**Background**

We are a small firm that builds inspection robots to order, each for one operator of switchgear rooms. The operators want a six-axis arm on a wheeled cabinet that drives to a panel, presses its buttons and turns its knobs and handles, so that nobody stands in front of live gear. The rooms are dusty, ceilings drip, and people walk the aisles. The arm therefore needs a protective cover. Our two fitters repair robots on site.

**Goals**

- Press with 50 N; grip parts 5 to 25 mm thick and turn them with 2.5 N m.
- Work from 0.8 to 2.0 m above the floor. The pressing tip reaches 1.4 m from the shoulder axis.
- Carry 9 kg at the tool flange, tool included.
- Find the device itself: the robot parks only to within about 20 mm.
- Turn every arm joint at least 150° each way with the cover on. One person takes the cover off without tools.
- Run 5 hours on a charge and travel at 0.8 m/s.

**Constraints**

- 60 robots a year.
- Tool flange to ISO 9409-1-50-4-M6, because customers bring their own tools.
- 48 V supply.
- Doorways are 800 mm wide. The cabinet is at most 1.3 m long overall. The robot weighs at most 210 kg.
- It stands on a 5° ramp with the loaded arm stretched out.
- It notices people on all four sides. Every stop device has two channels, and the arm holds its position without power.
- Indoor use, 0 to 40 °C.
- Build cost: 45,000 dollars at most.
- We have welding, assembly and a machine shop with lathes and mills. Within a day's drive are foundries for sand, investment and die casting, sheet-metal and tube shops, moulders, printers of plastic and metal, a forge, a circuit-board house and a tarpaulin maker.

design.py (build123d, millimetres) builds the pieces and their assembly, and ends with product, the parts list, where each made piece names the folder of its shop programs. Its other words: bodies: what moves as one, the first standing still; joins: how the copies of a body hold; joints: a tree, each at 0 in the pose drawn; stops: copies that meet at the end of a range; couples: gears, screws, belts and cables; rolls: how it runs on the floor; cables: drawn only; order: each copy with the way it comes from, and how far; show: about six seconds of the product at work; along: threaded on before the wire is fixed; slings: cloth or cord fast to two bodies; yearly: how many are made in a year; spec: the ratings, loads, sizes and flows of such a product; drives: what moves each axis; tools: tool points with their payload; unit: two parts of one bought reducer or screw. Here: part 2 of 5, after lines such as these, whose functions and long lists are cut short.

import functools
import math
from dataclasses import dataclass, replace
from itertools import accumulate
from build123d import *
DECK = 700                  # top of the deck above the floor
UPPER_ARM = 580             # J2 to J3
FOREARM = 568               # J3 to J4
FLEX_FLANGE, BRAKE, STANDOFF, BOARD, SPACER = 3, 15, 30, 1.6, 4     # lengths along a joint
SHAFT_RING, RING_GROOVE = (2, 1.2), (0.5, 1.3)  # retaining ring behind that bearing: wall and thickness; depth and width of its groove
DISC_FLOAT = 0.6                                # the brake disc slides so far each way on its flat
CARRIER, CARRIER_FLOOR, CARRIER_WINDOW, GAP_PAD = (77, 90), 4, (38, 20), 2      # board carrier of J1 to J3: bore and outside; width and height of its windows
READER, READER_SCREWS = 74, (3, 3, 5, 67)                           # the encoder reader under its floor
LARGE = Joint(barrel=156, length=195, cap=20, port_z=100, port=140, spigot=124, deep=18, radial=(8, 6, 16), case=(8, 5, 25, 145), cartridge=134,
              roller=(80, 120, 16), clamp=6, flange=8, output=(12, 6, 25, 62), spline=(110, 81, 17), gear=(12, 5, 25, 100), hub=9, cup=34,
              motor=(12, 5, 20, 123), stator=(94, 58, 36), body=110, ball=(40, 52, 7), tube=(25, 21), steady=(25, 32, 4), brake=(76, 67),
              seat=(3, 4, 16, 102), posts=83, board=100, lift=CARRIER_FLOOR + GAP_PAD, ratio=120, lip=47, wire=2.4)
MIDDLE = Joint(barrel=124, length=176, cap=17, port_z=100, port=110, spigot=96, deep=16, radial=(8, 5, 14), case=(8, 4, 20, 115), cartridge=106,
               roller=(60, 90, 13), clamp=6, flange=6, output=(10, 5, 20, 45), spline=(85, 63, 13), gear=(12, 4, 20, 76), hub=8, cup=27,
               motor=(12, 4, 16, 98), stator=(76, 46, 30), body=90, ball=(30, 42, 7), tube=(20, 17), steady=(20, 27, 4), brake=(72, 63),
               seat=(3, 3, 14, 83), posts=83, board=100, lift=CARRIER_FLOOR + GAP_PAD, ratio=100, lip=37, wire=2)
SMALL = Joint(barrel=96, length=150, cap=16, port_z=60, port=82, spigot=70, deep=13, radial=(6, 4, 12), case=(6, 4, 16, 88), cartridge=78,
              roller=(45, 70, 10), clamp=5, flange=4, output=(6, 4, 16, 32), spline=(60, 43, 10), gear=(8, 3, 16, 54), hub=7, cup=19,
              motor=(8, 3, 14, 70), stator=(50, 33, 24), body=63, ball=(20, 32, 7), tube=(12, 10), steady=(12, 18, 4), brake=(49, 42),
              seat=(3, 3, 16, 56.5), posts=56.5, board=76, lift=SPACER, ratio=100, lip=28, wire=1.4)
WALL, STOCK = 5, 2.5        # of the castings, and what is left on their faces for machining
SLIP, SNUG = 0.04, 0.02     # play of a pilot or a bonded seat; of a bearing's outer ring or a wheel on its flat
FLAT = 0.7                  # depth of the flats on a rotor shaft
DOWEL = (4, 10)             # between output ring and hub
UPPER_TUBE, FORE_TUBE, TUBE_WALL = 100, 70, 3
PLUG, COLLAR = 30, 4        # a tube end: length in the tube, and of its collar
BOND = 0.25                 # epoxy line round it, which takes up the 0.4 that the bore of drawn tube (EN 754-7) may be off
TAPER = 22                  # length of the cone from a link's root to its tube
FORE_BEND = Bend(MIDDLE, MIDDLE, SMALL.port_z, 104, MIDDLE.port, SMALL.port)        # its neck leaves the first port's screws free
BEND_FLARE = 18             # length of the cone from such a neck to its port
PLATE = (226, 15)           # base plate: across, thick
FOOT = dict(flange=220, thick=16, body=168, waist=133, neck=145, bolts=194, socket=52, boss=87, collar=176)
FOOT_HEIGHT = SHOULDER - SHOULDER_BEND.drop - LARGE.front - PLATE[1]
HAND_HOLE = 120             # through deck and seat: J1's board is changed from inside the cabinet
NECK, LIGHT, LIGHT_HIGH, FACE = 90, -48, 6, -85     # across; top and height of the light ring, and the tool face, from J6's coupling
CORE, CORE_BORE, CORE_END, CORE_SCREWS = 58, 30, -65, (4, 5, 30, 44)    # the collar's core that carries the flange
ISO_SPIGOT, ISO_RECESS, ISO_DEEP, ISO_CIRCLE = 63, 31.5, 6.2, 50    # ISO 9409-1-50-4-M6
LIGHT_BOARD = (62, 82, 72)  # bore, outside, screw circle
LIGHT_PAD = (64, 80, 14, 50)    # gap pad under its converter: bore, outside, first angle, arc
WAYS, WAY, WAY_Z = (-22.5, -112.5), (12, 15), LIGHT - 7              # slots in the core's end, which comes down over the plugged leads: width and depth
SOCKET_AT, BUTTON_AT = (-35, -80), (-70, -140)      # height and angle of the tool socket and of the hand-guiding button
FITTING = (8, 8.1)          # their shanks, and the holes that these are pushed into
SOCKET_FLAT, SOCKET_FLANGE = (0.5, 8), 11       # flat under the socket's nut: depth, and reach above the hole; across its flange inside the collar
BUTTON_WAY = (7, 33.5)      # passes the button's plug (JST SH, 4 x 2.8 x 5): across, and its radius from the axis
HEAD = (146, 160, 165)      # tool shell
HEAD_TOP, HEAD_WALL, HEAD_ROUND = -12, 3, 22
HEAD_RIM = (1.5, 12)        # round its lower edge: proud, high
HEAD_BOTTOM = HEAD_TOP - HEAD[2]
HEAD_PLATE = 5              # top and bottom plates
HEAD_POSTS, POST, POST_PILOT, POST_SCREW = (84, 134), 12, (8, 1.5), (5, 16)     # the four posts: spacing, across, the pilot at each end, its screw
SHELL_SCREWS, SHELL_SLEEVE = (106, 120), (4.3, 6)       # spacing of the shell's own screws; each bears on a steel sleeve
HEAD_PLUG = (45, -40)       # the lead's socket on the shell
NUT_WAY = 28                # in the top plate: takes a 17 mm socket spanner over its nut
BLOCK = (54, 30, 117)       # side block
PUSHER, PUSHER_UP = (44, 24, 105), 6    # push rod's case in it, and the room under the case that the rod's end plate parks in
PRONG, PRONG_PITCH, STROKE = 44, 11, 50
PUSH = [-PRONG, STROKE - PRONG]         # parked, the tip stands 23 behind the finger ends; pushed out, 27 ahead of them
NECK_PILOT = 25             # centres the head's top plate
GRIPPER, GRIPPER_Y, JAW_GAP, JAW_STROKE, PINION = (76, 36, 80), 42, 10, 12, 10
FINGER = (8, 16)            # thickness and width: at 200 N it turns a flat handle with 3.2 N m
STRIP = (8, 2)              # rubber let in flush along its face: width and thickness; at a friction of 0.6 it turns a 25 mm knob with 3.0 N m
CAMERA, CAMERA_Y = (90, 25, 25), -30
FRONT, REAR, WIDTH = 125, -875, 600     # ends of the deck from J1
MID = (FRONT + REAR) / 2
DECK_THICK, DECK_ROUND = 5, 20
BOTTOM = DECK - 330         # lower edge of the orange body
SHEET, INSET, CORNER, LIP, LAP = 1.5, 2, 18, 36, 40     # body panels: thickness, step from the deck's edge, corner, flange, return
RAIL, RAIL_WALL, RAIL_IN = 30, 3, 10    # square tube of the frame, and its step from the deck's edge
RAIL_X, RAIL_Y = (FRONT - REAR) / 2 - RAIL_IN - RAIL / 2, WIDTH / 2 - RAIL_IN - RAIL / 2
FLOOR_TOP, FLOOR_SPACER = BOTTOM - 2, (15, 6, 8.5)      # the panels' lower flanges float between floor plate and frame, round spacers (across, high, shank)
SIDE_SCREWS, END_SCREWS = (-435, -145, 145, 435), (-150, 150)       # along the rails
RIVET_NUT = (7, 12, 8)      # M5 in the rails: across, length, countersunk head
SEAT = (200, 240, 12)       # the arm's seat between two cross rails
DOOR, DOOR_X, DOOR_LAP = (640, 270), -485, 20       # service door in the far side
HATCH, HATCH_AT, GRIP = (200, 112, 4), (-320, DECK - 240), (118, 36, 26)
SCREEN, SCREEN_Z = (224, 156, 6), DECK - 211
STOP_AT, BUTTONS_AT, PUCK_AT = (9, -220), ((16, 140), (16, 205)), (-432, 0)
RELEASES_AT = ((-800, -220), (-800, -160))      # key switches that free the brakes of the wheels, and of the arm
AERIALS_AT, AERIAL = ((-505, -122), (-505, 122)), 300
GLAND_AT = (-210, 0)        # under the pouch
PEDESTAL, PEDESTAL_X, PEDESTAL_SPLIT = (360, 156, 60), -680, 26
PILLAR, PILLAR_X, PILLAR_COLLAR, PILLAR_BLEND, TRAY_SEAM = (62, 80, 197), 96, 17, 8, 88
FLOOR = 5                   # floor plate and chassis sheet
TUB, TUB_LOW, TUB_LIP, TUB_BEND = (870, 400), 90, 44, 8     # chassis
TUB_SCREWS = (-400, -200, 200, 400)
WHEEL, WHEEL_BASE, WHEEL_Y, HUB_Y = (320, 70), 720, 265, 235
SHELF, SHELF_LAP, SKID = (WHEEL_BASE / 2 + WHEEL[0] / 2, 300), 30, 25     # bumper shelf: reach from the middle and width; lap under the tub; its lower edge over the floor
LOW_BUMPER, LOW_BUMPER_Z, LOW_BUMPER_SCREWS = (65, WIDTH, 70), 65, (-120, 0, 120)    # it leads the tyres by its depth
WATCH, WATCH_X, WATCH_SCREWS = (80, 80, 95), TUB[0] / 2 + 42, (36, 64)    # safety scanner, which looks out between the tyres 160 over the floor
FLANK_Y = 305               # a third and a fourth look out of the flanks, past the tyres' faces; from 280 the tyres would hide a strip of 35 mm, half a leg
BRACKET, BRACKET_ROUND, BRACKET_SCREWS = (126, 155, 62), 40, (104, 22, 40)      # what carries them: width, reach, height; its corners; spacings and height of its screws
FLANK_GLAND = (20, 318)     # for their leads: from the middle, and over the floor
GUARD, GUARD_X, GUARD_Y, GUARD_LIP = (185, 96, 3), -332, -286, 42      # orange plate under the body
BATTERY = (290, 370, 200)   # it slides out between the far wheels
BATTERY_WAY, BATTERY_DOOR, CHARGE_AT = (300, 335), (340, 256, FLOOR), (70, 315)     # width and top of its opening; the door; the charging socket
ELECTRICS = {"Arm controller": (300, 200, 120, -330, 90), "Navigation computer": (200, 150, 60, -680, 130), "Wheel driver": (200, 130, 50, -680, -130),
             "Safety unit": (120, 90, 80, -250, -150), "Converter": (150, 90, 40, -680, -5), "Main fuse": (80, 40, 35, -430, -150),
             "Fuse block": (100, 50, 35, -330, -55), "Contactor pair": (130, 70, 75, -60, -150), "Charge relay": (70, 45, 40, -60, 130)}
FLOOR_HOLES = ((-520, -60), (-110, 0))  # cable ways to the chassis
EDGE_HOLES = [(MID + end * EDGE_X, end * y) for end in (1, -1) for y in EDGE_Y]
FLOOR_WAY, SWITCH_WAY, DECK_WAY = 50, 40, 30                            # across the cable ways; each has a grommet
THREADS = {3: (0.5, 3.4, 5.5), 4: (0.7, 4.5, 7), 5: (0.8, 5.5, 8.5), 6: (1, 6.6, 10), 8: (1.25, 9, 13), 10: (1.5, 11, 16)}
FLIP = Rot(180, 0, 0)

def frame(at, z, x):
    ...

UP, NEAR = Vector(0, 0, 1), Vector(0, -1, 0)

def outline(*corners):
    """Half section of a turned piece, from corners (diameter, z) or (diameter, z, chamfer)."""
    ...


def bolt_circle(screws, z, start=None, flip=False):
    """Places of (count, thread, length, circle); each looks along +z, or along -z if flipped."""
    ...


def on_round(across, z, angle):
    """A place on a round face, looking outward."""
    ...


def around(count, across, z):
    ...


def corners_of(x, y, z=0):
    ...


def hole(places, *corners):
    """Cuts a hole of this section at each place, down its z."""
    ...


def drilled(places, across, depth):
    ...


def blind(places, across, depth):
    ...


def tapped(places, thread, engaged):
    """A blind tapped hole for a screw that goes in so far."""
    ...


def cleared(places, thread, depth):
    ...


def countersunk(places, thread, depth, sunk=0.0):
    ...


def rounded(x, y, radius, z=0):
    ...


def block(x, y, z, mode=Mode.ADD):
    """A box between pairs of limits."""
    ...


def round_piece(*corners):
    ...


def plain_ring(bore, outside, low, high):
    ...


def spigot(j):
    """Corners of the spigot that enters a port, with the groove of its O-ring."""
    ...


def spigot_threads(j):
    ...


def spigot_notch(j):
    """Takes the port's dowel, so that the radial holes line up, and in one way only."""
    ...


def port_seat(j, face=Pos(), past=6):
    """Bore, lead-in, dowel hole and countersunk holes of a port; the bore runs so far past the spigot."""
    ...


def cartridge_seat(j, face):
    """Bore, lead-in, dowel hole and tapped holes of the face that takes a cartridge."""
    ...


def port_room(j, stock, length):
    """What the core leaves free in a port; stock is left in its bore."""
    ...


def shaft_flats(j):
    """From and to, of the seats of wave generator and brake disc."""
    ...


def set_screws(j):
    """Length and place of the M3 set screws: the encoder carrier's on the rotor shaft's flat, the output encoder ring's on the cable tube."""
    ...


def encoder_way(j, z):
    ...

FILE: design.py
def on_flat(j, play, *corners):
    """A wheel with a D-shaped bore for the rotor shaft."""
    across = j.ball[0] - 2 + play
    with BuildPart() as wheel:
        revolve(outline((0, corners[0][1]), *corners, (0, corners[-1][1])), Axis.Z)
        with BuildSketch(Plane.XY.offset(corners[0][1])):
            Circle(across / 2)
            with Locations((across / 2 - FLAT, 0)):
                Rectangle(across, across, align=(Align.MIN, Align.CENTER), mode=Mode.SUBTRACT)
        extrude(amount=corners[-1][1] - corners[0][1], mode=Mode.SUBTRACT)
    return wheel.part


def puller_holes(j):
    return bolt_circle((2, j.ball[0] + 6), j.ring, flip=True)


def wave_generator(j):
    """Pressed on its flat; two tapped holes draw it off."""
    front, back = shaft_flats(j)[0]
    with BuildPart() as cam:
        add(on_flat(j, -SNUG, (j.spline[1] - 2, front), (j.spline[1] - 2, back)))
        drilled(puller_holes(j), 3, 6)
    return cam.part


def brake_disc(j):
    """Slides on its flat, between the shaft's shoulder and the encoder carrier; it needs 0.2 to reach either face of the brake."""
    hub, disc = j.ball[0] + 1, j.brake[1] - 8
    return on_flat(j, SNUG, (hub, shaft_flats(j)[1][0] + DISC_FLOAT), (hub, j.rest + 3), (disc, j.rest + 3), (disc, j.rest + 5.5), (hub, j.rest + 5.5), (hub, j.carrier - DISC_FLOAT))


def shaft_ring(j):
    bore = j.ball[0] - 2 * RING_GROOVE[0]
    return plain_ring(bore, bore + 2 * SHAFT_RING[0], 0, SHAFT_RING[1])


def gap_pad():
    with BuildPart() as pad:
        add(plain_ring(LARGE.tube[0] + 8, CARRIER[0], 0, GAP_PAD))
        drilled(encoder_way(LARGE, GAP_PAD), 8.5, GAP_PAD)
    return pad.part


def brake_body(j):
    bore, slot = j.ball[0] + 2, j.brake[1] - 7
    with BuildPart() as coil:
        revolve(outline((bore, j.rest, 1.5), (j.brake[0], j.rest), (j.brake[0], j.rest + BRAKE, 0.5), (bore, j.rest + BRAKE), (bore, j.rest + 5.7), (slot, j.rest + 5.7),
                        (slot, j.rest + 2.8), (bore, j.rest + 2.8)), Axis.Z)
        cleared(bolt_circle((3, j.brake[1]), j.rest + BRAKE, 30), 3, BRAKE)
    return coil.part


def stator(j):
    outside, bore, length = j.stator
    end = j.coil + length
    return round_piece((bore + 3, j.coil), (outside, j.coil), (outside, end - 6), (outside - 6, end - 6), (outside - 6, end, 1), (bore + 3, end, 1), (bore + 3, end - 4),
                       (bore, end - 4), (bore, j.coil + 4), (bore + 3, j.coil + 4))


def rotor(j):
    return plain_ring(j.ball[0] + 3 + SLIP, j.stator[1] - 1, j.coil + 4, j.coil + j.stator[2] - 4)


def output_track(j):
    """A magnetic ring on a hub with a set screw. It is set on a feeler gauge, 0.5 clear of the tube's bearing, and takes no thrust."""
    bore, hub, outside = j.tube[0] + SNUG, j.tube[0] + 6, j.ball[0] + 4
    with BuildPart() as ring:
        revolve(outline((bore, j.track + 0.5), (outside, j.track + 0.5), (outside, j.track + 3), (hub, j.track + 3),
                        (hub, j.track + 8.5), (bore, j.track + 8.5)), Axis.Z)
        drilled([set_screws(j)[1][1] * Pos(0, 0, 0.5)], 3, 4.5)
    return ring.part


def liner(j):
    """Keeps the twisting wires off the hub and the cable tube."""
    return plain_ring(j.tube[1] - 1, j.tube[1] - SLIP, j.race - 4, j.drive + BOARD + 2)


def wire_bush(j):
    return plain_ring(j.wire + 0.3, j.wire + 1.8 - SLIP, (j.stator[0] - j.body) / 2 + 0.5, 0.5)


def reader_size(j):
    return READER if j.cooled else j.posts + 8


def encoder_reader(j):
    bore, outside = j.tube[0] + 7, reader_size(j)
    with BuildPart() as reader:
        revolve(outline((bore, j.reader), (outside, j.reader), (outside, j.reader + BOARD), (bore, j.reader + BOARD)), Axis.Z)
        block((outside / 2 - 8, outside), (-outside, outside), (j.reader, j.reader + BOARD), Mode.SUBTRACT)
        with Locations((0, j.ball[0] / 2 + 5, j.reader), (0, -bore / 2 - 1.7, j.reader)):
            Box(5, 3, 1.2)
        drilled(bolt_circle(READER_SCREWS if j.cooled else (3, j.posts), j.reader + BOARD), 3.2, BOARD)
    return reader.part


def standoff():
    with BuildPart() as post:
        with BuildSketch():
            RegularPolygon(2.5, 6, major_radius=False, rotation=30)
        extrude(amount=STANDOFF)
        revolve(outline((0, 0), (3, 0), (3, -6, 0.3), (0, -6)), Axis.Z)
        drilled([Pos(0, 0, STANDOFF)], 3, 8)
    return post.part


def o_ring(j):
    with BuildPart() as ring:
        Torus((j.spigot - 1) / 2, 0.75)
    return ring.part


# ---------------------------------------------------------------- standard parts
def hex_socket(top, across, depth):
    with BuildSketch(Plane.XY.offset(top)) as key:
        RegularPolygon(across / 2, 6, major_radius=False)
    extrude(key.sketch, amount=-depth, mode=Mode.SUBTRACT)


def cap_screw(thread, length):
    head = THREADS[thread][2]
    with BuildPart() as screw:
        revolve(outline((0, -length), (thread, -length, min(0.12 * thread, 0.6)), (thread, 0), (head, 0), (head, thread, 0.1 * thread), (0, thread)), Axis.Z)
        hex_socket(thread, {3: 2.5, 4: 3, 5: 4, 6: 5, 8: 6, 10: 8}[thread], 0.55 * thread)
    return screw.part


def flat_screw(thread, length):
    with BuildPart() as screw:
        revolve(outline((0, -length), (thread, -length, 0.1 * thread), (thread, -0.62 * thread), (2.24 * thread, 0), (0, 0)), Axis.Z)
        hex_socket(0, {3: 2, 4: 2.5, 5: 3, 6: 4}[thread], 0.44 * thread)
    return screw.part


def button_screw(thread, length):
    head, high = 1.9 * thread, 0.55 * thread
    with BuildPart() as screw:
        revolve(outline((0, -length), (thread, -length, 0.12 * thread), (thread, 0), (head, 0), (head, 0.15 * high), (0.9 * head, 0.4 * high), (0.4 * head, high), (0, high)), Axis.Z)
        hex_socket(high, {3: 2, 4: 2.5, 5: 3}[thread], 0.6 * high)
    return screw.part


def dowel(across, length):
    return round_piece((0, 0), (across, 0, 0.1 * across), (across, length, 0.1 * across), (0, length))


def set_screw(thread, length):
    with BuildPart() as screw:
        revolve(outline((0, -length), (thread, -length, 0.12 * thread), (thread, 0), (0, 0)), Axis.Z)
        hex_socket(0, thread / 2, 0.39 * length)
    return screw.part


def diamond_pin(across, length, shank):
    """Above its round shank it bears only toward +y and -y."""
    with BuildPart() as pin:
        add(dowel(across, length))
        with BuildSketch(Plane.XY.offset(shank)):
            Circle(across)
            Polygon((0.4 * across, 0), (0, 0.7 * across), (-0.4 * across, 0), (0, -0.7 * across), align=None, mode=Mode.SUBTRACT)
        extrude(amount=length, mode=Mode.SUBTRACT)
    return pin.part


def thin_nut(thread, across, high):
    with BuildPart() as nut:
        with BuildSketch():
            RegularPolygon(across / 2, 6, major_radius=False)
            Circle(thread / 2, mode=Mode.SUBTRACT)
        extrude(amount=high)
    return nut.part


# ================================================================ foot and links
def foot_bolts(z):
    return bolt_circle((4, FOOT["bolts"]), z)


def foot_dowels(z):
    """A round pin and a diamond pin stand in the arm's seat; the second leaves the holes' spacing free."""
    return bolt_circle((2, FOOT["bolts"]), z)


FOOT_SOCKET = on_round(2 * FOOT["boss"], FOOT["socket"], 180)


def make_base_plate():
    with BuildPart() as plate:
        revolve(outline((FOOT["body"] - 40, 0, 0.5), (PLATE[0], 0, 0.5), (PLATE[0], PLATE[1], 1), (FOOT["body"] - 40, PLATE[1], 0.5)), Axis.Z)
        cleared(foot_bolts(PLATE[1]), 10, PLATE[1])
        drilled(foot_dowels(PLATE[1]), 8.2, PLATE[1])
    return plate.part


def foot_outside():
    with BuildPart() as casting:
        revolve(outline((0, 0), (FOOT["flange"], 0), (FOOT["flange"], FOOT["thick"]), (FOOT["collar"], FOOT["thick"]), (FOOT["collar"], FOOT["thick"] + 4),
                        (FOOT["body"], FOOT["thick"] + 12), (FOOT["body"], FOOT["waist"]), (LARGE.barrel, FOOT["neck"]), (LARGE.barrel, FOOT_HEIGHT), (0, FOOT_HEIGHT)), Axis.Z)
        with Locations(FOOT_SOCKET):
            Cone(22, 15, 7, align=(Align.CENTER, Align.CENTER, Align.MAX))
    return casting.part


def foot_room():
    inside, neck, seat = FOOT["body"] - 2 * WALL - 2, LARGE.barrel - 2 * WALL - 2, LARGE.cartridge - 2 * STOCK
    return round_piece((0, 0), (inside, 0), (inside, FOOT["waist"] - 2), (neck, FOOT["neck"] - 2), (neck, FOOT_HEIGHT - 24), (seat, FOOT_HEIGHT - 14),
                       (seat, FOOT_HEIGHT), (0, FOOT_HEIGHT))


def make_foot():
    """The housing of J1, whose cartridge enters from above"""
    with BuildPart() as casting:
        add(foot_outside())
        add(foot_room(), mode=Mode.SUBTRACT)
        cartridge_seat(LARGE, Pos(0, 0, FOOT_HEIGHT) * Rot(0, 0, 180))
        cleared(foot_bolts(FOOT["thick"]), 10, FOOT["thick"])
        drilled(foot_dowels(FOOT["thick"]), 8.02, FOOT["thick"])
        drilled([FOOT_SOCKET], 20, 18)      # M20 x 1.5 for the supply socket
    return casting.part


def tube_screws(across, z):
    return around(4, across, z)


def tube_end(j, tube, cone):
    """Plugs into a port at one end; the link's tube is bonded and screwed over the other."""
    start, plug = COLLAR + cone, tube - 2 * (TUBE_WALL + BOND)
    bore = min(tube - 2 * TUBE_WALL - 14, j.hollow)
    inside = [(bore, start), (j.hollow, 0)] if cone else [(bore, 0), (j.hollow, 0)] if bore < j.hollow else []
    with BuildPart() as end:
        revolve(outline(*spigot(j), (j.spigot + 9, 0, 0.3), (j.spigot + 9, COLLAR), *([(tube, start)] if cone else []), (plug, start), (plug, start + PLUG, 1),
                        (bore, start + PLUG, 0.5), *inside), Axis.Z)
        spigot_threads(j)
        spigot_notch(j)
        drilled(tube_screws(plug, start + PLUG / 2), 5, (plug - bore) / 2 + 1)
    return end.part


UPPER_LENGTH = UPPER_ARM - LARGE.reach - MIDDLE.reach - 2 * COLLAR - TAPER
FORE_LENGTH = FOREARM - FORE_BEND.reach - SMALL.reach - 2 * COLLAR - TAPER


def link_tube(across, length):
    with BuildPart() as tube:
        with BuildSketch():
            Circle(across / 2)
            Circle(across / 2 - TUBE_WALL, mode=Mode.SUBTRACT)
        extrude(amount=length)
        cleared(tube_screws(across, PLUG / 2) + tube_screws(across, length - PLUG / 2), 5, TUBE_WALL + 1)
    return tube.part


def bend_body(b, wall):
    """A cup with a round bottom, open toward the first port."""
    radius, mouth, deep = b.cup / 2 - wall, b.first.port / 2 - wall, b.first.deep
    start = -deep - 7 if wall else 0
    neck = [] if radius == mouth else [(-mouth, -deep - 1), (-radius, -deep - 8)] if not wall else [(-radius, -deep - 20)]
    with BuildPart() as cup:
        with BuildSketch(Plane.XZ):
            with BuildLine():
                Polyline((0, -b.drop - radius), (0, start), (-mouth, start), *neck, (-radius, -b.drop))
                CenterArc((0, -b.drop), radius, 180, 90)
            make_face()
        revolve(axis=Axis.Z)
    return cup.part


def bend_arm(b, wall):
    """From the second port's face back to the body: its outside, or with a wall the room in it."""
    j, start = b.second, b.second.deep + 7
    if b.neck == j.port:
        return port_room(j, STOCK, b.reach) if wall else Solid.make_cylinder(j.port / 2, b.reach, Plane.XY.offset(-b.reach))
    mouth, neck = j.spigot - 2 * STOCK if wall else j.port, b.neck - 2 * wall
    return Solid.revolve(outline((0, 0), (mouth, 0), (mouth, -start), (neck, wall / 2 - start - BEND_FLARE), (neck, -b.reach), (0, -b.reach)), 360, Axis.Z)


def bend_outside(b):
    with BuildPart() as casting:
        add(bend_body(b, 0))
        add(b.port * bend_arm(b, 0))
        fillet([e for e in casting.edges() if 25 < e.center().X < b.reach - 10 and e.bounding_box().center().Z < -b.first.deep - 9 and e.geom_type != GeomType.LINE], 2.5)
    return casting.part


def bend_room(b):
    with BuildPart() as room:
        add(bend_body(b, WALL))
        add(port_room(b.first, STOCK, b.first.deep + 8).rotate(Axis.Z, 180))
        add(b.port * bend_arm(b, WALL))
    return room.part


def bend(b):
    with BuildPart() as casting:
        add(bend_outside(b))
        add(bend_room(b), mode=Mode.SUBTRACT)
        port_seat(b.first)
        port_seat(b.second, b.port)
    return casting.part


# ================================================================ tool flange
CUP = CORE_END + 2          # floor of the flange's cup
CORE_DOWEL = Rot(0, 0, 157.5) * Pos(CORE_SCREWS[3] / 2, 0, CORE_END)
COLLAR_BORE = SMALL.spigot - 8
TOOL_SOCKET, HAND_BUTTON = on_round(NECK - 2 * SOCKET_FLAT[0], *SOCKET_AT), on_round(NECK, *BUTTON_AT)
BUTTON_SCREW = Rot(0, 0, BUTTON_AT[1]) * Pos(NECK / 2 - 5, 0, CUP)      # a set screw under the board holds the button


def iso_screws(z, flip=False):
    return bolt_circle((4, ISO_CIRCLE), z, flip=flip)


def light_screws(z):
    return bolt_circle((3, LIGHT_BOARD[2]), z, 90)


def make_flange_collar():
    j, floor = SMALL, LIGHT + 6
    with BuildPart() as collar:
        revolve(outline((COLLAR_BORE, 0), (j.port, 0, 0.3), (j.port, -j.deep), (NECK, -j.deep, 1), (NECK, LIGHT), (CORE - SLIP, LIGHT), (CORE - SLIP, CORE_END, 0.5),
                        (CORE_BORE, CORE_END, 0.5), (CORE_BORE, floor, 0.5), (COLLAR_BORE, floor)), Axis.Z)
        port_seat(j, past=1)
        cleared(bolt_circle(CORE_SCREWS, floor, 22.5), CORE_SCREWS[1], floor - CORE_END)
        blind([CORE_DOWEL * FLIP], DOWEL[0] + 0.02, DOWEL[1] / 2 + 1.5)
        with Locations(Rot(0, 0, SOCKET_AT[1])):
            block((NECK / 2 - SOCKET_FLAT[0], NECK), (-NECK / 2, NECK / 2), (LIGHT, SOCKET_AT[0] + SOCKET_FLAT[1]), Mode.SUBTRACT)
        drilled([TOOL_SOCKET], FITTING[1], 15)
        with Locations(*[Rot(0, 0, angle) for angle in WAYS]):
            block((0, CORE), (-WAY[0] / 2, WAY[0] / 2), (CORE_END, CORE_END + WAY[1]), Mode.SUBTRACT)
    return collar.part


def make_light_ring():
    """Stays 0.2 short of the collar, so that the flange's screws don't load it."""
    return round_piece((NECK - 6, LIGHT - 0.2), (NECK, LIGHT - 0.2), (NECK, LIGHT - LIGHT_HIGH), (NECK - 3.1, LIGHT - LIGHT_HIGH), (NECK - 3.1, LIGHT - LIGHT_HIGH - 2), (NECK - 6, LIGHT - LIGHT_HIGH - 2))


def make_tool_flange():
    """Its face is ISO 9409-1-50-4-M6."""
    top = LIGHT - LIGHT_HIGH
    with BuildPart() as flange:
        revolve(outline((0, CORE_END), (CORE, CORE_END), (CORE, CUP, 0.5), (NECK - 5, CUP), (NECK - 5, top - 2.5), (NECK - 3, top - 2.5), (NECK - 3, top), (NECK, top),
                        (NECK, FACE + 6.5, 1.5), (ISO_SPIGOT - 0.02, FACE + 6.5), (ISO_SPIGOT - 0.02, FACE, 1), (ISO_RECESS, FACE, 1), (ISO_RECESS, FACE + ISO_DEEP),
                        (0, FACE + ISO_DEEP)), Axis.Z)
        tapped(iso_screws(FACE, True), 6, 10)
        blind([Pos(0, ISO_CIRCLE / 2, FACE) * FLIP], 6.01, ISO_DEEP + 0.8)
        tapped(bolt_circle(CORE_SCREWS, CORE_END, 22.5), CORE_SCREWS[1], 7)
        blind([CORE_DOWEL], DOWEL[0] - 0.01, DOWEL[1] / 2 + 1.5)
        tapped(light_screws(CUP), 3, 4.4)
        blind([HAND_BUTTON], FITTING[1], NECK / 2 - BUTTON_WAY[1] + 2)
        blind([Rot(0, 0, BUTTON_AT[1]) * Pos(BUTTON_WAY[1], 0, CUP)], BUTTON_WAY[0], CUP - BUTTON_AT[0])
        drilled([BUTTON_SCREW], 3, CUP - BUTTON_AT[0])
    return flange.part


def make_light_board():
    with BuildPart() as board:
        revolve(outline((LIGHT_BOARD[0], 0), (LIGHT_BOARD[1], 0), (LIGHT_BOARD[1], BOARD), (LIGHT_BOARD[0], BOARD)), Axis.Z)
        drilled(light_screws(BOARD), 3.2, BOARD)
    return board.part


def flange_gap_pad():
    """Leads the heat of the light board's converter, diode and coil into the tool flange"""
    bore, outside, start, arc = LIGHT_PAD
    with BuildPart() as pad:
        revolve(Rot(0, 0, start) * outline((bore, 0), (outside, 0), (outside, GAP_PAD), (bore, GAP_PAD)), Axis.Z, arc)
    return pad.part


# ================================================================ tool head; its z = 0 is the tool face
UNDER_TOP = HEAD_TOP - HEAD_WALL
ON_BOTTOM = HEAD_BOTTOM + HEAD_PLATE
BLOCK_FACE = frame((0, -HEAD[1] / 2, HEAD_BOTTOM), NEAR, (1, 0, 0))     # on the shell's side, y upward
PUSHER_SCREWS = [BLOCK_FACE * Pos(0, 56) * at for at in corners_of(PUSHER[0] - 8, 84)]
BLOCK_SCREWS = [frame((side * BLOCK[0] / 2, -HEAD[1] / 2 - PUSHER[1] / 2 - 4, HEAD_BOTTOM + 22 + 23 * k), (side, 0, 0), UP) for side in (-1, 1) for k in range(4)]
GRIPPER_SCREWS = [Pos(0, GRIPPER_Y, HEAD_BOTTOM) * at * FLIP for at in corners_of(GRIPPER[0] - 10, GRIPPER[1] - 8)]
CAMERA_SCREWS = [Pos(x, CAMERA_Y, HEAD_BOTTOM) * FLIP for x in (-40, 40)]
JAWS = [Pos(0, GRIPPER_Y, ON_BOTTOM) * Rot(0, 0, turn) * Pos(JAW_GAP / 2 + FINGER[0], 0, 0) for turn in (0, 180)]
FINGER_SCREWS = [frame((8, 0, z), (1, 0, 0), UP) for z in (-10, -17)]


def make_tool_neck():
    with BuildPart() as neck:
        revolve(outline((20, 5, 0.5), (ISO_RECESS - SLIP, 5, 0.5), (ISO_RECESS - SLIP, 0), (78, 0, 1), (78, UNDER_TOP, 0.5), (NECK_PILOT - SLIP, UNDER_TOP),
                        (NECK_PILOT - SLIP, UNDER_TOP - 4, 0.5), (20, UNDER_TOP - 4, 0.5)), Axis.Z)
        cleared(iso_screws(0), 6, -UNDER_TOP)
        blind(around(8, 78, HEAD_TOP / 2), 4.5, 4)      # for a pin spanner
        drilled([Pos(0, ISO_CIRCLE / 2, 0)], 5.99, -UNDER_TOP)      # one dowel clocks flange, neck and top plate
    return neck.part


def head_plate():
    return rounded(HEAD[0] - 2 * HEAD_WALL - 1, HEAD[1] - 2 * HEAD_WALL - 1, HEAD_ROUND - HEAD_WALL)


def post_seats(places):
    """Reamed for a post's pilot, and countersunk for its screw."""
    top, bore = 2.24 * POST_SCREW[0], POST_PILOT[0] + 0.02
    hole(places, (top, 0), (bore, (bore - top) / 2), (bore, -HEAD_PLATE), (0, -HEAD_PLATE))


def make_tool_top_plate():
    with BuildPart() as plate:
        extrude(head_plate(), amount=HEAD_PLATE)
        cleared(iso_screws(HEAD_PLATE), 6, HEAD_PLATE)
        drilled([Pos(0, 0, HEAD_PLATE)], NECK_PILOT + 0.02, HEAD_PLATE)
        drilled([Pos(0, ISO_CIRCLE / 2, HEAD_PLATE)], 6.02, HEAD_PLATE)
        post_seats(corners_of(*HEAD_POSTS, HEAD_PLATE))
        drilled(corners_of(*SHELL_SCREWS, HEAD_PLATE), 4, HEAD_PLATE)
        drilled([Pos(*HEAD_PLUG, HEAD_PLATE)], NUT_WAY, HEAD_PLATE)
        extrude(Pos(0, -HEAD[1] / 2) * rounded(PUSHER[0] + 6, 18, 3), amount=HEAD_PLATE, mode=Mode.SUBTRACT)     # passes the shell's bosses
        for at in (Pos(0, SHELL_SCREWS[1] / 2 - 6), Pos(1 - SHELL_SCREWS[0] / 2, 0) * Rot(0, 0, 90)):     # windows that save weight
            extrude(at * rounded(64, 22, 8), amount=HEAD_PLATE, mode=Mode.SUBTRACT)
    return plate.part


def make_tool_bottom_plate():
    with BuildPart() as plate:
        extrude(head_plate(), amount=HEAD_PLATE)
        post_seats([at * FLIP for at in corners_of(*HEAD_POSTS)])
        cleared([Pos(at.position.X, at.position.Y, HEAD_PLATE) for at in GRIPPER_SCREWS + CAMERA_SCREWS], 4, HEAD_PLATE)
        with BuildSketch():
            with Locations((0, GRIPPER_Y)):
                RectangleRounded(GRIPPER[0] - 4, 15, 2)
            with Locations((0, CAMERA_Y)):
                SlotOverall(CAMERA[0] - 24, CAMERA[1] - 6)
        extrude(amount=HEAD_PLATE, mode=Mode.SUBTRACT)
    return plate.part


POST_LENGTH = UNDER_TOP - HEAD_PLATE - ON_BOTTOM


def make_tool_post():
    """Screwed metal to metal between the plates. With 4 kN in its screw it stays seated up to 8.7 N m; 100 N across the gripper give it 1.9."""
    pilot, low, high = POST_PILOT[0] - SNUG, -POST_PILOT[1], POST_LENGTH + POST_PILOT[1]
    with BuildPart() as post:
        revolve(outline((0, low), (pilot, low, 0.3), (pilot, 0), (POST, 0), (POST, POST_LENGTH), (pilot, POST_LENGTH), (pilot, high, 0.3), (0, high)), Axis.Z)
        tapped([Pos(0, 0, high), Pos(0, 0, low) * FLIP], POST_SCREW[0], POST_SCREW[1] - HEAD_PLATE + POST_PILOT[1])
    return post.part


def make_tool_shell():
    with BuildPart() as shell:
        extrude(rounded(HEAD[0], HEAD[1], HEAD_ROUND, HEAD_BOTTOM), amount=HEAD[2])
        fillet(shell.edges().group_by(Axis.Z)[-1], 5)
        with BuildPart() as rim:
            extrude(rounded(HEAD[0] + 2 * HEAD_RIM[0], HEAD[1] + 2 * HEAD_RIM[0], HEAD_ROUND + HEAD_RIM[0], HEAD_BOTTOM), amount=HEAD_RIM[1])
            chamfer(rim.edges().filter_by(Plane.XY), 1.2)
            block((-BLOCK[0] / 2 - 0.5, BLOCK[0] / 2 + 0.5), (-HEAD[1], -HEAD[1] / 2), (HEAD_BOTTOM, HEAD_TOP), Mode.SUBTRACT)
        with BuildSketch(Plane.XY.offset(HEAD_TOP)):    # the seam round its top
            RectangleRounded(HEAD[0] - 12, HEAD[1] - 12, HEAD_ROUND - 6)
            RectangleRounded(HEAD[0] - 15, HEAD[1] - 15, HEAD_ROUND - 7.5, mode=Mode.SUBTRACT)
        extrude(amount=-0.8, mode=Mode.SUBTRACT)
        extrude(rounded(HEAD[0] - 2 * HEAD_WALL, HEAD[1] - 2 * HEAD_WALL, HEAD_ROUND - HEAD_WALL, HEAD_BOTTOM), amount=HEAD[2] - HEAD_WALL, mode=Mode.SUBTRACT)
        for side in (-1, 1):    # a sunk field on the two plain sides
            with BuildSketch(Plane.YZ.offset(side * HEAD[0] / 2)):
                with Locations((0, HEAD_TOP - HEAD[2] / 2)):
                    RectangleRounded(HEAD[1] - 2 * HEAD_ROUND - 4, HEAD[2] - 30, 14)
            extrude(amount=0.8, both=True, mode=Mode.SUBTRACT)
        with Locations(*PUSHER_SCREWS):
            Cylinder(4.5, 8, align=(Align.CENTER, Align.CENTER, Align.MAX))
        drilled(PUSHER_SCREWS, 4, 8)        # heat-set inserts M3
        drilled([Pos(0, 0, HEAD_TOP)], 78.6, HEAD_WALL)
        drilled([Pos(*HEAD_PLUG, HEAD_TOP)], 12.4, HEAD_WALL)
        drilled(corners_of(*SHELL_SCREWS, HEAD_TOP), SHELL_SLEEVE[1] + 0.2, HEAD_WALL)
        drilled([BLOCK_FACE * Pos(0, PUSHER[2] - 15)], 9, HEAD_WALL)    # the push rod's lead
    return shell.part


def make_side_block():
    near = -HEAD[1] / 2
    with BuildPart() as cover:
        block((-BLOCK[0] / 2, BLOCK[0] / 2), (near - BLOCK[1], near), (HEAD_BOTTOM, HEAD_BOTTOM + BLOCK[2]))
        fillet(cover.edges().group_by(Axis.Y)[0] + cover.edges().filter_by(Axis.Y), 5)
        block((-PUSHER[0] / 2 - 0.2, PUSHER[0] / 2 + 0.2), (near - BLOCK[1] + 2.4, near), (HEAD_BOTTOM, HEAD_BOTTOM + BLOCK[2] - 5), Mode.SUBTRACT)
        hole(BLOCK_SCREWS, (6.5, 0), (6.5, -2.5), (3.4, -2.5), (3.4, -6), (0, -6))
    return cover.part


def make_push_tip():
    """Presses the buttons; screwed on the stud of the push rod's end plate."""
    with BuildPart() as tip:
        revolve(outline((0, 0), (12, 0, 0.3), (12, -12, 2), (0, -12)), Axis.Z)
        tapped([Pos()], 4, 5)
    return tip.part


def make_finger():
    """The pair closes from 28 to 4 mm: by its steel edges on a handle or a key's bow, and by its rubber strips on a round knob."""
    thick, wide = FINGER
    with BuildPart() as finger:
        block((-thick, 0), (-wide / 2, wide / 2), (-40, -6))
        block((-thick - 1, STRIP[1] - thick), (-STRIP[0] / 2 - 0.1, STRIP[0] / 2 + 0.1), (-41, -5), Mode.SUBTRACT)
        drilled([at * Pos(0, 0, -8) for at in FINGER_SCREWS], 3, thick)
    return finger.part


# ---------------------------------------------------------------- bought parts of the tool
ROD_Y, NUT_Z = -HEAD[1] / 2 - PUSHER[1] / 2, HEAD_BOTTOM + 32


def pusher_case():
    with BuildPart() as case:
        block((-PUSHER[0] / 2, PUSHER[0] / 2), (-HEAD[1] / 2 - PUSHER[1], -HEAD[1] / 2), (HEAD_BOTTOM + PUSHER_UP, HEAD_BOTTOM + PUSHER_UP + PUSHER[2]))
        block((-15, 15), (ROD_Y - 5, ROD_Y + 5), (NUT_Z - PUSH[1], NUT_Z + 8 - PUSH[0]), Mode.SUBTRACT)
        drilled([Pos(k * PRONG_PITCH, ROD_Y, NUT_Z) for k in (-1, 0, 1)], 6.1, NUT_Z - HEAD_BOTTOM)
        cleared([at * Pos(0, 0, PUSHER[1]) for at in PUSHER_SCREWS], 3, PUSHER[1])
        drilled([at * Pos(0, 0, (PUSHER[0] - BLOCK[0]) / 2) for at in BLOCK_SCREWS], 3, 5.5)
    return case.part


def pusher_rod():
    with BuildPart() as rod:
        block((-14.9, 14.9), (ROD_Y - 4.9, ROD_Y + 4.9), (NUT_Z, NUT_Z + 8))
        with BuildSketch(Plane.XY.offset(NUT_Z)):
            with Locations(*[(k * PRONG_PITCH, ROD_Y) for k in (-1, 0, 1)]):
                Circle(3)
        extrude(amount=HEAD_BOTTOM - PRONG - NUT_Z)
        with BuildSketch(Plane.XY.offset(HEAD_BOTTOM - PRONG)):
            with Locations((0, ROD_Y)):
                SlotOverall(2 * PRONG_PITCH + 12, 12)
        extrude(amount=4)
        with Locations((0, ROD_Y, HEAD_BOTTOM - PRONG)):
            Cylinder(2, 5, align=(Align.CENTER, Align.CENTER, Align.MAX))
    return rod.part


def gripper_case():
    inner = JAW_GAP / 2 + FINGER[0] - 3
    with BuildPart() as case:
        with Locations((0, GRIPPER_Y, ON_BOTTOM)):
            Box(*GRIPPER, align=(Align.CENTER, Align.CENTER, Align.MIN))
        for side in (-1, 1):
            ends = (side * inner, side * (inner + 8 + JAW_STROKE))
            block(ends, (GRIPPER_Y - 6.05, GRIPPER_Y + 6.05), (ON_BOTTOM, ON_BOTTOM + 8), Mode.SUBTRACT)
            block(ends, (GRIPPER_Y - 9.05, GRIPPER_Y + 9.05), (ON_BOTTOM + 7.95, ON_BOTTOM + 14.05), Mode.SUBTRACT)
        block((-inner - 8 - JAW_STROKE, inner + 8 + JAW_STROKE), (GRIPPER_Y - 9.05, GRIPPER_Y + 9.05), (ON_BOTTOM + 13.95, ON_BOTTOM + 18.05), Mode.SUBTRACT)
        drilled([Pos(0, GRIPPER_Y, ON_BOTTOM + 28.05)], 5.05, 12)
        drilled([at * Pos(0, 0, -HEAD_PLATE) for at in GRIPPER_SCREWS], 4, 8)
    return case.part


def gripper_jaw():
    with BuildPart() as jaw:
        block((0, 8), (-6, 6), (-21, 8))
        block((0, 8), (-9, 9), (8, 14))
        block((-24, 8), (PINION / 2 + 0.1, 9), (14, 18))    # its rack
        cleared(FINGER_SCREWS, 3, 8)
    return jaw.part


def finger_strip():
    with BuildPart() as strip:
        block((-FINGER[0], STRIP[1] - FINGER[0]), (-STRIP[0] / 2, STRIP[0] / 2), (-40, -6))
    return strip.part


def gripper_pinion():
    return round_piece((0, 14.1), (PINION, 14.1), (PINION, 18), (5, 18), (5, 28), (0, 28))


def camera():
    with BuildPart() as case:
        with Locations((0, CAMERA_Y, ON_BOTTOM)):
            Box(*CAMERA, align=(Align.CENTER, Align.CENTER, Align.MIN))
        drilled([Pos(x, CAMERA_Y, ON_BOTTOM) * FLIP for x in (-24, 0, 24)], 10, 1)
        drilled([at * Pos(0, 0, -HEAD_PLATE) for at in CAMERA_SCREWS], 4, 8)
    return case.part


def stud_part(thread, length, *corners):
    """A round bought fitting on a threaded shank."""
    return round_piece((0, -length), (thread, -length, 0.4), (thread, 0), *corners)


def tool_socket():
    """Comes through the collar's wall from inside, lead and all, and a nut holds it."""
    wall = round(NECK / 2 - SOCKET_FLAT[0] - math.sqrt(COLLAR_BORE ** 2 - SOCKET_FLANGE ** 2) / 2, 2)
    return round_piece((0, -wall - 3), (SOCKET_FLANGE, -wall - 3), (SOCKET_FLANGE, -wall), (FITTING[0], -wall), (FITTING[0], 5, 0.4), (0, 5))

# ================================================================ cabinet
def rail_screws(z):
    """Down through deck and flanges into the rails."""
    return ([Pos(MID + x, side * RAIL_Y, z) for side in (-1, 1) for x in SIDE_SCREWS], [Pos(MID + side * RAIL_X, y, z) for side in (-1, 1) for y in END_SCREWS])


def pedestal_screws(z):
    return [Pos(x, side * (PEDESTAL[1] / 2 - 5), z) for x in (-135, 0, 135) for side in (-1, 1)]


def make_deck():
    with BuildPart() as deck:
        with BuildSketch():
            with Locations((MID, 0)):
                RectangleRounded(FRONT - REAR, WIDTH, DECK_ROUND)
            for spots, across in (([STOP_AT], 22.4), (BUTTONS_AT + RELEASES_AT, 19.2), (AERIALS_AT, 16.4), ([PUCK_AT], 12.4), ([GLAND_AT], 20.4), ([(PEDESTAL_X, 0)], DECK_WAY),
                                  ([(0, 0)], HAND_HOLE)):
                with Locations(*spots):
                    Circle(across / 2, mode=Mode.SUBTRACT)
        extrude(amount=DECK_THICK)
        cleared(foot_bolts(DECK_THICK) + foot_dowels(DECK_THICK), 10, DECK_THICK)
        countersunk(sum(rail_screws(DECK_THICK), []), 5, DECK_THICK)
        drilled([Pos(PEDESTAL_X, 0) * at for at in pedestal_screws(DECK_THICK)], 4, DECK_THICK)
    return deck.part


PANEL_X, PANEL_Y, PANEL_HIGH = (FRONT - REAR) / 2 - INSET, WIDTH / 2 - INSET, DECK - DECK_THICK - BOTTOM
LIP_BEND, LIP_END = 2, 46   # inner radius of the flanges; they end so far from the corners
LIP_HOLES = (6.5, FLOOR_SPACER[0] + 1.5)    # in the upper and the lower flange
HATCH_FACE = frame((HATCH_AT[0] - MID, -PANEL_Y, HATCH_AT[1] - BOTTOM), NEAR, (1, 0, 0))
SCREEN_FACE = frame((PANEL_X, 0, SCREEN_Z - BOTTOM), (1, 0, 0), (0, 1, 0))
HATCH_HOLE, SCREEN_HOLE = (HATCH[0] - 40, HATCH[1] - 12), (SCREEN[0] - 34, SCREEN[1] - 20)
SCREEN_SCREWS = corners_of(SCREEN[0] - 14, SCREEN[1] - 40)

DOOR_FACE = frame((MID - DOOR_X, -PANEL_Y, PANEL_HIGH / 2), NEAR, (1, 0, 0))     # on the rear panel, which is fitted half a turn round
DOOR_HOLE = (DOOR[0] - 2 * DOOR_LAP, DOOR[1] - 2 * DOOR_LAP)
DOOR_SCREWS = corners_of(DOOR[0] - DOOR_LAP, DOOR_HOLE[1] - 30) + [Pos(0, side * (DOOR[1] - DOOR_LAP) / 2) for side in (-1, 1)]
# Openings of the two panels: face, size, screws, diameter of their holes (5.4 takes a clinch nut M4)
OPENINGS = {"front": [(HATCH_FACE, HATCH_HOLE, [], 0), (SCREEN_FACE, SCREEN_HOLE, SCREEN_SCREWS, 4.5)], "rear": [(DOOR_FACE, DOOR_HOLE, DOOR_SCREWS, 5.4)]}


def body_panel(which):
    """One side and one end of the body, with a return round the far corner; about the cabinet's middle."""
    start, edge = LAP - PANEL_X + 0.25, LIP_BEND + SHEET
    with BuildPart() as panel:
        with BuildSketch():
            RectangleRounded(2 * PANEL_X, 2 * PANEL_Y, CORNER)
            RectangleRounded(2 * (PANEL_X - SHEET), 2 * (PANEL_Y - SHEET), CORNER - SHEET, mode=Mode.SUBTRACT)
            Polygon((-PANEL_X - 1, -PANEL_Y - 1), (start, -PANEL_Y - 1), (start, 0), (0.5 - start, 0), (0.5 - start, PANEL_Y + 1), (-PANEL_X - 1, PANEL_Y + 1),
                    align=None, mode=Mode.SUBTRACT)
        extrude(amount=PANEL_HIGH)
        for wall, half in ((frame((0, -PANEL_Y, 0), (1, 0, 0), (0, 1, 0)), PANEL_X - LIP_END), (frame((PANEL_X, 0, 0), (0, 1, 0), (-1, 0, 0)), PANEL_Y - LIP_END)):
            with Locations(*[wall * Pos(0, z) for z in (0, PANEL_HIGH)]):
                Box(10, 2 * (edge + 1), 2 * half + 4, mode=Mode.SUBTRACT)       # reliefs beside the flanges
            with BuildSketch(Plane(wall)):
                with Locations((0, PANEL_HIGH / 2)):
                    RectangleRounded(2 * LIP, PANEL_HIGH, edge, align=(Align.MIN, Align.CENTER))
                with Locations((SHEET, PANEL_HIGH / 2)):
                    RectangleRounded(2 * LIP, PANEL_HIGH - 2 * SHEET, LIP_BEND, align=(Align.MIN, Align.CENTER), mode=Mode.SUBTRACT)
                with Locations((LIP, 0)):
                    Rectangle(2 * LIP, PANEL_HIGH, align=Align.MIN, mode=Mode.SUBTRACT)
            extrude(amount=half, both=True)
        for z, across in zip((PANEL_HIGH, SHEET), LIP_HOLES):
            drilled([Pos(x, -RAIL_Y, z) for x in SIDE_SCREWS] + [Pos(RAIL_X, y, z) for y in END_SCREWS], across, SHEET)
        for face, size, screws, across in OPENINGS[which]:
            with BuildSketch(Plane(face)):
                RectangleRounded(*size, 4)
            extrude(amount=-SHEET, mode=Mode.SUBTRACT)
            if screws:
                drilled([face * at for at in screws], across, SHEET)
    return panel.part


def make_service_door():
    """Every unit on the floor plate comes out through it"""
    with BuildPart() as door:
        extrude(rounded(*DOOR, 6), amount=SHEET)
        cleared([Pos(0, 0, SHEET) * at for at in DOOR_SCREWS], 4, SHEET)
    return door.part


def frame_tube(length, screws=()):
    """Square tube along x, with holes for rivet nuts in its top wall"""
    across, _, head = RIVET_NUT
    with BuildPart() as tube:
        with BuildSketch(Plane.YZ):
            RectangleRounded(RAIL, RAIL, RAIL_WALL + 1)
            RectangleRounded(RAIL - 2 * RAIL_WALL, RAIL - 2 * RAIL_WALL, 1, mode=Mode.SUBTRACT)
        extrude(amount=length / 2, both=True)
        if screws:
            hole([Pos(x, 0, RAIL / 2) for x in screws], (head, 0), (across, (across - head) / 2), (across, -RAIL_WALL), (0, -RAIL_WALL))
    return tube.part


SEAT_X = MID + RAIL_X - RAIL / 2 - SEAT[0] / 2


def make_arm_seat():
    with BuildPart() as seat:
        with BuildSketch():
            with Locations((SEAT_X, 0)):
                RectangleRounded(SEAT[0], SEAT[1], 6)
            Circle(HAND_HOLE / 2, mode=Mode.SUBTRACT)
        extrude(amount=SEAT[2])
        drilled(foot_bolts(SEAT[2]), 10, SEAT[2])
        drilled(foot_dowels(SEAT[2]), 7.99, SEAT[2])
    return seat.part


def unit_screws(name):
    length, width, _, x, y = ELECTRICS[name]
    return [Pos(x + i * (length / 2 + 8), y + k * (width / 2 - 15)) for i in (-1, 1) for k in ((-1, 1) if width > 100 else (0,))]


def tub_screws(z):
    return [Pos(MID + x, side * (TUB[1] / 2 + TUB_LIP - 14), z) for x in TUB_SCREWS for side in (-1, 1)]


def guard_screws(z):
    return [Pos(GUARD_X + x, GUARD_Y + 32, z) for x in (-70, 70)]


def make_floor_plate():
    with BuildPart() as plate:
        with BuildSketch():
            with Locations((MID, 0)):
                RectangleRounded(2 * RAIL_X + 24, 2 * RAIL_Y + 24, 12)
            with Locations(*FLOOR_HOLES):
                Circle(FLOOR_WAY / 2, mode=Mode.SUBTRACT)
        extrude(amount=FLOOR)
        drilled([Pos(*spot, FLOOR) for spot in EDGE_HOLES], 12, FLOOR)
        drilled(sum(rail_screws(FLOOR), []), FLOOR_SPACER[2] - SNUG, FLOOR)
        cleared(tub_screws(FLOOR), 8, FLOOR)
        drilled([Pos(0, 0, FLOOR) * at for name in ELECTRICS for at in unit_screws(name)] + guard_screws(FLOOR), 4, FLOOR)
    return plate.part


TUB_TOP = FLOOR_TOP - FLOOR
ENDS = [Pos(MID, 0) * Rot(0, 0, turn) for turn in (0, 180)]
AXLES = [frame((MID + end * WHEEL_BASE / 2, side * TUB[1] / 2, WHEEL[0] / 2), (0, side, 0), (1, 0, 0)) for end in (1, -1) for side in (-1, 1)]
MOTOR_SCREWS, WHEEL_SCREWS = (4, 8, 16, 96), (4, 8, 20, 44)
BATTERY_SCREWS = [Pos(MID, 0) * at for at in corners_of(BATTERY[0] - 50, BATTERY[1] - 70, TUB_LOW)]
BATTERY_FACE = frame((MID, TUB[1] / 2, TUB_LOW + BATTERY_DOOR[1] / 2), -NEAR, (-1, 0, 0))
BATTERY_DOOR_SCREWS = [Pos(0, 5) * at for at in corners_of(BATTERY_DOOR[0] - 20, BATTERY_DOOR[1] - 70)]
CHARGE = Pos(-CHARGE_AT[0], CHARGE_AT[1] - BATTERY_FACE.position.Z, BATTERY_DOOR[2])
ISOLATOR = frame((GUARD_X + 12, GUARD_Y, TUB_TOP - 50), NEAR, (1, 0, 0))
SWITCH_HOLE = ISOLATOR * Pos(0, 0, GUARD_Y + TUB[1] / 2)
# The tub's near wall and the battery door, x outward, at the level of the tub's bottom
FLANKS = [frame((MID, side * out, TUB_LOW), UP, (0, side, 0)) for side, out in ((-1, TUB[1] / 2), (1, TUB[1] / 2 + BATTERY_DOOR[2]))]
FLANK_SCREWS = [frame((0, 0, BRACKET_SCREWS[2]), (1, 0, 0), (0, 1, 0)) * at for at in corners_of(*BRACKET_SCREWS[:2])]
FLANK_WAY, FLANK_WATCH = frame((0, -FLANK_GLAND[0], FLANK_GLAND[1] - TUB_LOW), (1, 0, 0), UP), Pos(FLANK_Y - TUB[1] / 2, 0)


def flank_holes(at):
    """Tapped for a scanner's bracket, and M12 x 1.5 for the gland of its lead."""
    drilled([at * place for place in FLANK_SCREWS], 5, FLOOR)
    drilled([at * FLANK_WAY], 12, FLOOR)


def make_chassis_tub():
    half, lip = TUB[1] / 2, TUB[1] / 2 + TUB_LIP
    with BuildPart() as tub:
        with BuildSketch(Plane.YZ.offset(MID)) as section:
            Polygon((0, TUB_LOW), (half, TUB_LOW), (half, TUB_TOP - FLOOR), (lip, TUB_TOP - FLOOR), (lip, TUB_TOP), (half - FLOOR, TUB_TOP), (half - FLOOR, TUB_LOW + FLOOR),
                    (0, TUB_LOW + FLOOR), align=None)
            for spots, radius in ((((half, TUB_LOW), (half - FLOOR, TUB_TOP)), TUB_BEND + FLOOR), (((half, TUB_TOP - FLOOR), (half - FLOOR, TUB_LOW + FLOOR)), TUB_BEND)):
                fillet([v for v in section.vertices() if (round(v.X), round(v.Y)) in spots], radius)
            mirror(about=Plane.YZ)
        extrude(amount=TUB[0] / 2, both=True)
        drilled(AXLES, 64, FLOOR)
        cleared([axle * at for axle in AXLES for at in bolt_circle(MOTOR_SCREWS, 0)], 8, FLOOR)
        cleared(tub_screws(TUB_TOP), 8, FLOOR)
        cleared([at * FLIP for at in BATTERY_SCREWS], 6, FLOOR)
        drilled([SWITCH_HOLE], SWITCH_WAY, FLOOR)
        block((MID - BATTERY_WAY[0] / 2, MID + BATTERY_WAY[0] / 2), (BATTERY[1] / 2, half), (TUB_LOW, BATTERY_WAY[1]), Mode.SUBTRACT)
        drilled([BATTERY_FACE * at for at in BATTERY_DOOR_SCREWS], 5, FLOOR)
        flank_holes(FLANKS[0])
    return tub.part


def make_battery_door():
    """It comes off with the far flank's scanner on it. The slit under it lets air to the battery"""
    with BuildPart() as door:
        extrude(rounded(*BATTERY_DOOR[:2], 6), amount=BATTERY_DOOR[2])
        cleared([Pos(0, 0, BATTERY_DOOR[2]) * at for at in BATTERY_DOOR_SCREWS], 5, BATTERY_DOOR[2])
        drilled([CHARGE], 20.4, BATTERY_DOOR[2])
        flank_holes(BATTERY_FACE.inverse() * FLANKS[1])
    return door.part


def make_tub_end():
    with BuildPart() as plate:
        with BuildSketch() as sketch:
            Rectangle(TUB[1] - 2 * FLOOR, TUB_TOP - TUB_LOW - FLOOR - 2, align=(Align.CENTER, Align.MIN))
            fillet(sketch.vertices(), TUB_BEND + 1)
        extrude(amount=FLOOR)
    return plate.part


SHELF_SCREWS = [frame((SHELF[0] - FLOOR, y, LOW_BUMPER_Z - 15), (-1, 0, 0), UP) for y in LOW_BUMPER_SCREWS]
WATCH_AT = Pos(WATCH_X, 0, TUB_LOW)
WATCH_HOLES = [Pos(-12, 0) * at * FLIP for at in corners_of(*WATCH_SCREWS)]


def make_bumper_shelf():
    """Carries low bumper and safety scanner; about the cabinet's middle. Should the cabinet pitch, its lower edge meets the floor at 9 degrees"""
    start, end, under = TUB[0] / 2 - SHELF_LAP, SHELF[0], TUB_LOW - FLOOR
    with BuildPart() as shelf:
        with BuildSketch(Plane.XZ) as section:
            Polygon((start, under), (end - FLOOR, under), (end - FLOOR, SKID), (end, SKID), (end, TUB_LOW), (start, TUB_LOW), align=None)
            for spot, radius in (((end, TUB_LOW), TUB_BEND + FLOOR), ((end - FLOOR, under), TUB_BEND)):
                fillet([v for v in section.vertices() if (round(v.X), round(v.Y)) == spot], radius)
        extrude(amount=SHELF[1] / 2, both=True)
        cleared(SHELF_SCREWS, 6, FLOOR)
        cleared([WATCH_AT * at * FLIP for at in WATCH_HOLES], 5, FLOOR)
    return shelf.part


def make_scanner_bracket():
    """Carries a flank's safety scanner, and stands out past it as its guard"""
    wide, reach, high = BRACKET
    with BuildPart() as bracket:
        with BuildSketch(Plane.XZ) as section:
            Polygon((0, -FLOOR), (reach, -FLOOR), (reach, 0), (FLOOR, 0), (FLOOR, high), (0, high), align=None)
            for spot, radius in (((0, -FLOOR), TUB_BEND + FLOOR), ((FLOOR, 0), TUB_BEND)):
                fillet([v for v in section.vertices() if (round(v.X), round(v.Y)) == spot], radius)
        extrude(amount=wide / 2, both=True)
        fillet(bracket.edges().filter_by(Axis.Z).group_by(Axis.X)[-1], BRACKET_ROUND)
        cleared([at * Pos(0, 0, FLOOR) for at in FLANK_SCREWS], 5, FLOOR)
        cleared([FLANK_WATCH * at * FLIP for at in WATCH_HOLES], 5, FLOOR)
    return bracket.part


def make_side_guard():
    """Orange plate between the near wheels; it carries the battery's isolator."""
    length, high, thick = GUARD
    with BuildPart() as guard:
        with BuildSketch(Plane.YZ.offset(GUARD_X)) as section:
            Polygon((GUARD_Y, TUB_TOP - high), (GUARD_Y + thick, TUB_TOP - high), (GUARD_Y + thick, TUB_TOP - thick), (GUARD_Y + GUARD_LIP, TUB_TOP - thick), (GUARD_Y + GUARD_LIP, TUB_TOP),
                    (GUARD_Y, TUB_TOP), align=None)
            for spot, radius in (((GUARD_Y, TUB_TOP), 2 * thick), ((GUARD_Y + thick, TUB_TOP - thick), thick)):
                fillet([v for v in section.vertices() if (round(v.X), round(v.Y)) == spot], radius)
        extrude(amount=length / 2, both=True)
        cleared(guard_screws(TUB_TOP), 4, thick)
        drilled([ISOLATOR], 32.4, thick)
    return guard.part


HATCH_MAGNETS = corners_of(HATCH[0] - 20, HATCH[1] - 24)


def make_hatch():
    """Lifts out by its sunk grip; four magnets hold it on the steel panel."""
    low = 11 - HATCH[1] / 2
    with BuildPart() as hatch:
        extrude(rounded(HATCH[0], HATCH[1], 3), amount=HATCH[2])
        chamfer(hatch.edges().group_by(Axis.Z)[-1], 1)
        extrude(rounded(HATCH_HOLE[0] - 0.8, HATCH_HOLE[1] - 0.8, 4), amount=-4)
        extrude(rounded(HATCH_HOLE[0] - 6, HATCH_HOLE[1] - 6, 2), amount=-4, mode=Mode.SUBTRACT)
        block((-GRIP[0] / 2 - 3, GRIP[0] / 2 + 3), (low - 3, low + GRIP[1] + 13), (-GRIP[2], 0))
        block((-GRIP[0] / 2, GRIP[0] / 2), (low, low + GRIP[1]), (3 - GRIP[2], HATCH[2]), Mode.SUBTRACT)
        block((-GRIP[0] / 2, GRIP[0] / 2), (low, low + GRIP[1] + 10), (3 - GRIP[2], 0), Mode.SUBTRACT)
        drilled([at * FLIP for at in HATCH_MAGNETS], 10.2, 2)
    return hatch.part


def make_pedestal_tray():
    with BuildPart() as tray:
        extrude(rounded(PEDESTAL[0], PEDESTAL[1], 36), amount=PEDESTAL_SPLIT)
        chamfer(tray.edges().group_by(Axis.Z)[-1], 1)
        extrude(rounded(PEDESTAL[0] - 7, PEDESTAL[1] - 7, 32.5, 3), amount=PEDESTAL_SPLIT, mode=Mode.SUBTRACT)
        with Locations(*pedestal_screws(PEDESTAL_SPLIT / 2)):
            Cylinder(6, PEDESTAL_SPLIT)
        for side in (-1, 1):    # a seam, and a tab to either side of it
            with Locations((TRAY_SEAM, side * PEDESTAL[1] / 2, 0)):
                Box(1.5, 2, 2 * PEDESTAL_SPLIT, mode=Mode.SUBTRACT)
                with Locations(*[(x, 0, PEDESTAL_SPLIT - 5) for x in (-15, 15)]):
                    Box(5, 4, 8)
        cleared(pedestal_screws(PEDESTAL_SPLIT), 4, PEDESTAL_SPLIT)
        drilled([Pos(0, 0, 3)], DECK_WAY + 12, 3)
    return tray.part


def scanner_screws(z):
    return bolt_circle((4, 90), z, flip=True)


def pillar_screws(z):
    return [Pos(PILLAR_X, 0) * at for at in corners_of(PILLAR[0] - 34, PILLAR[1] - 10, z)]
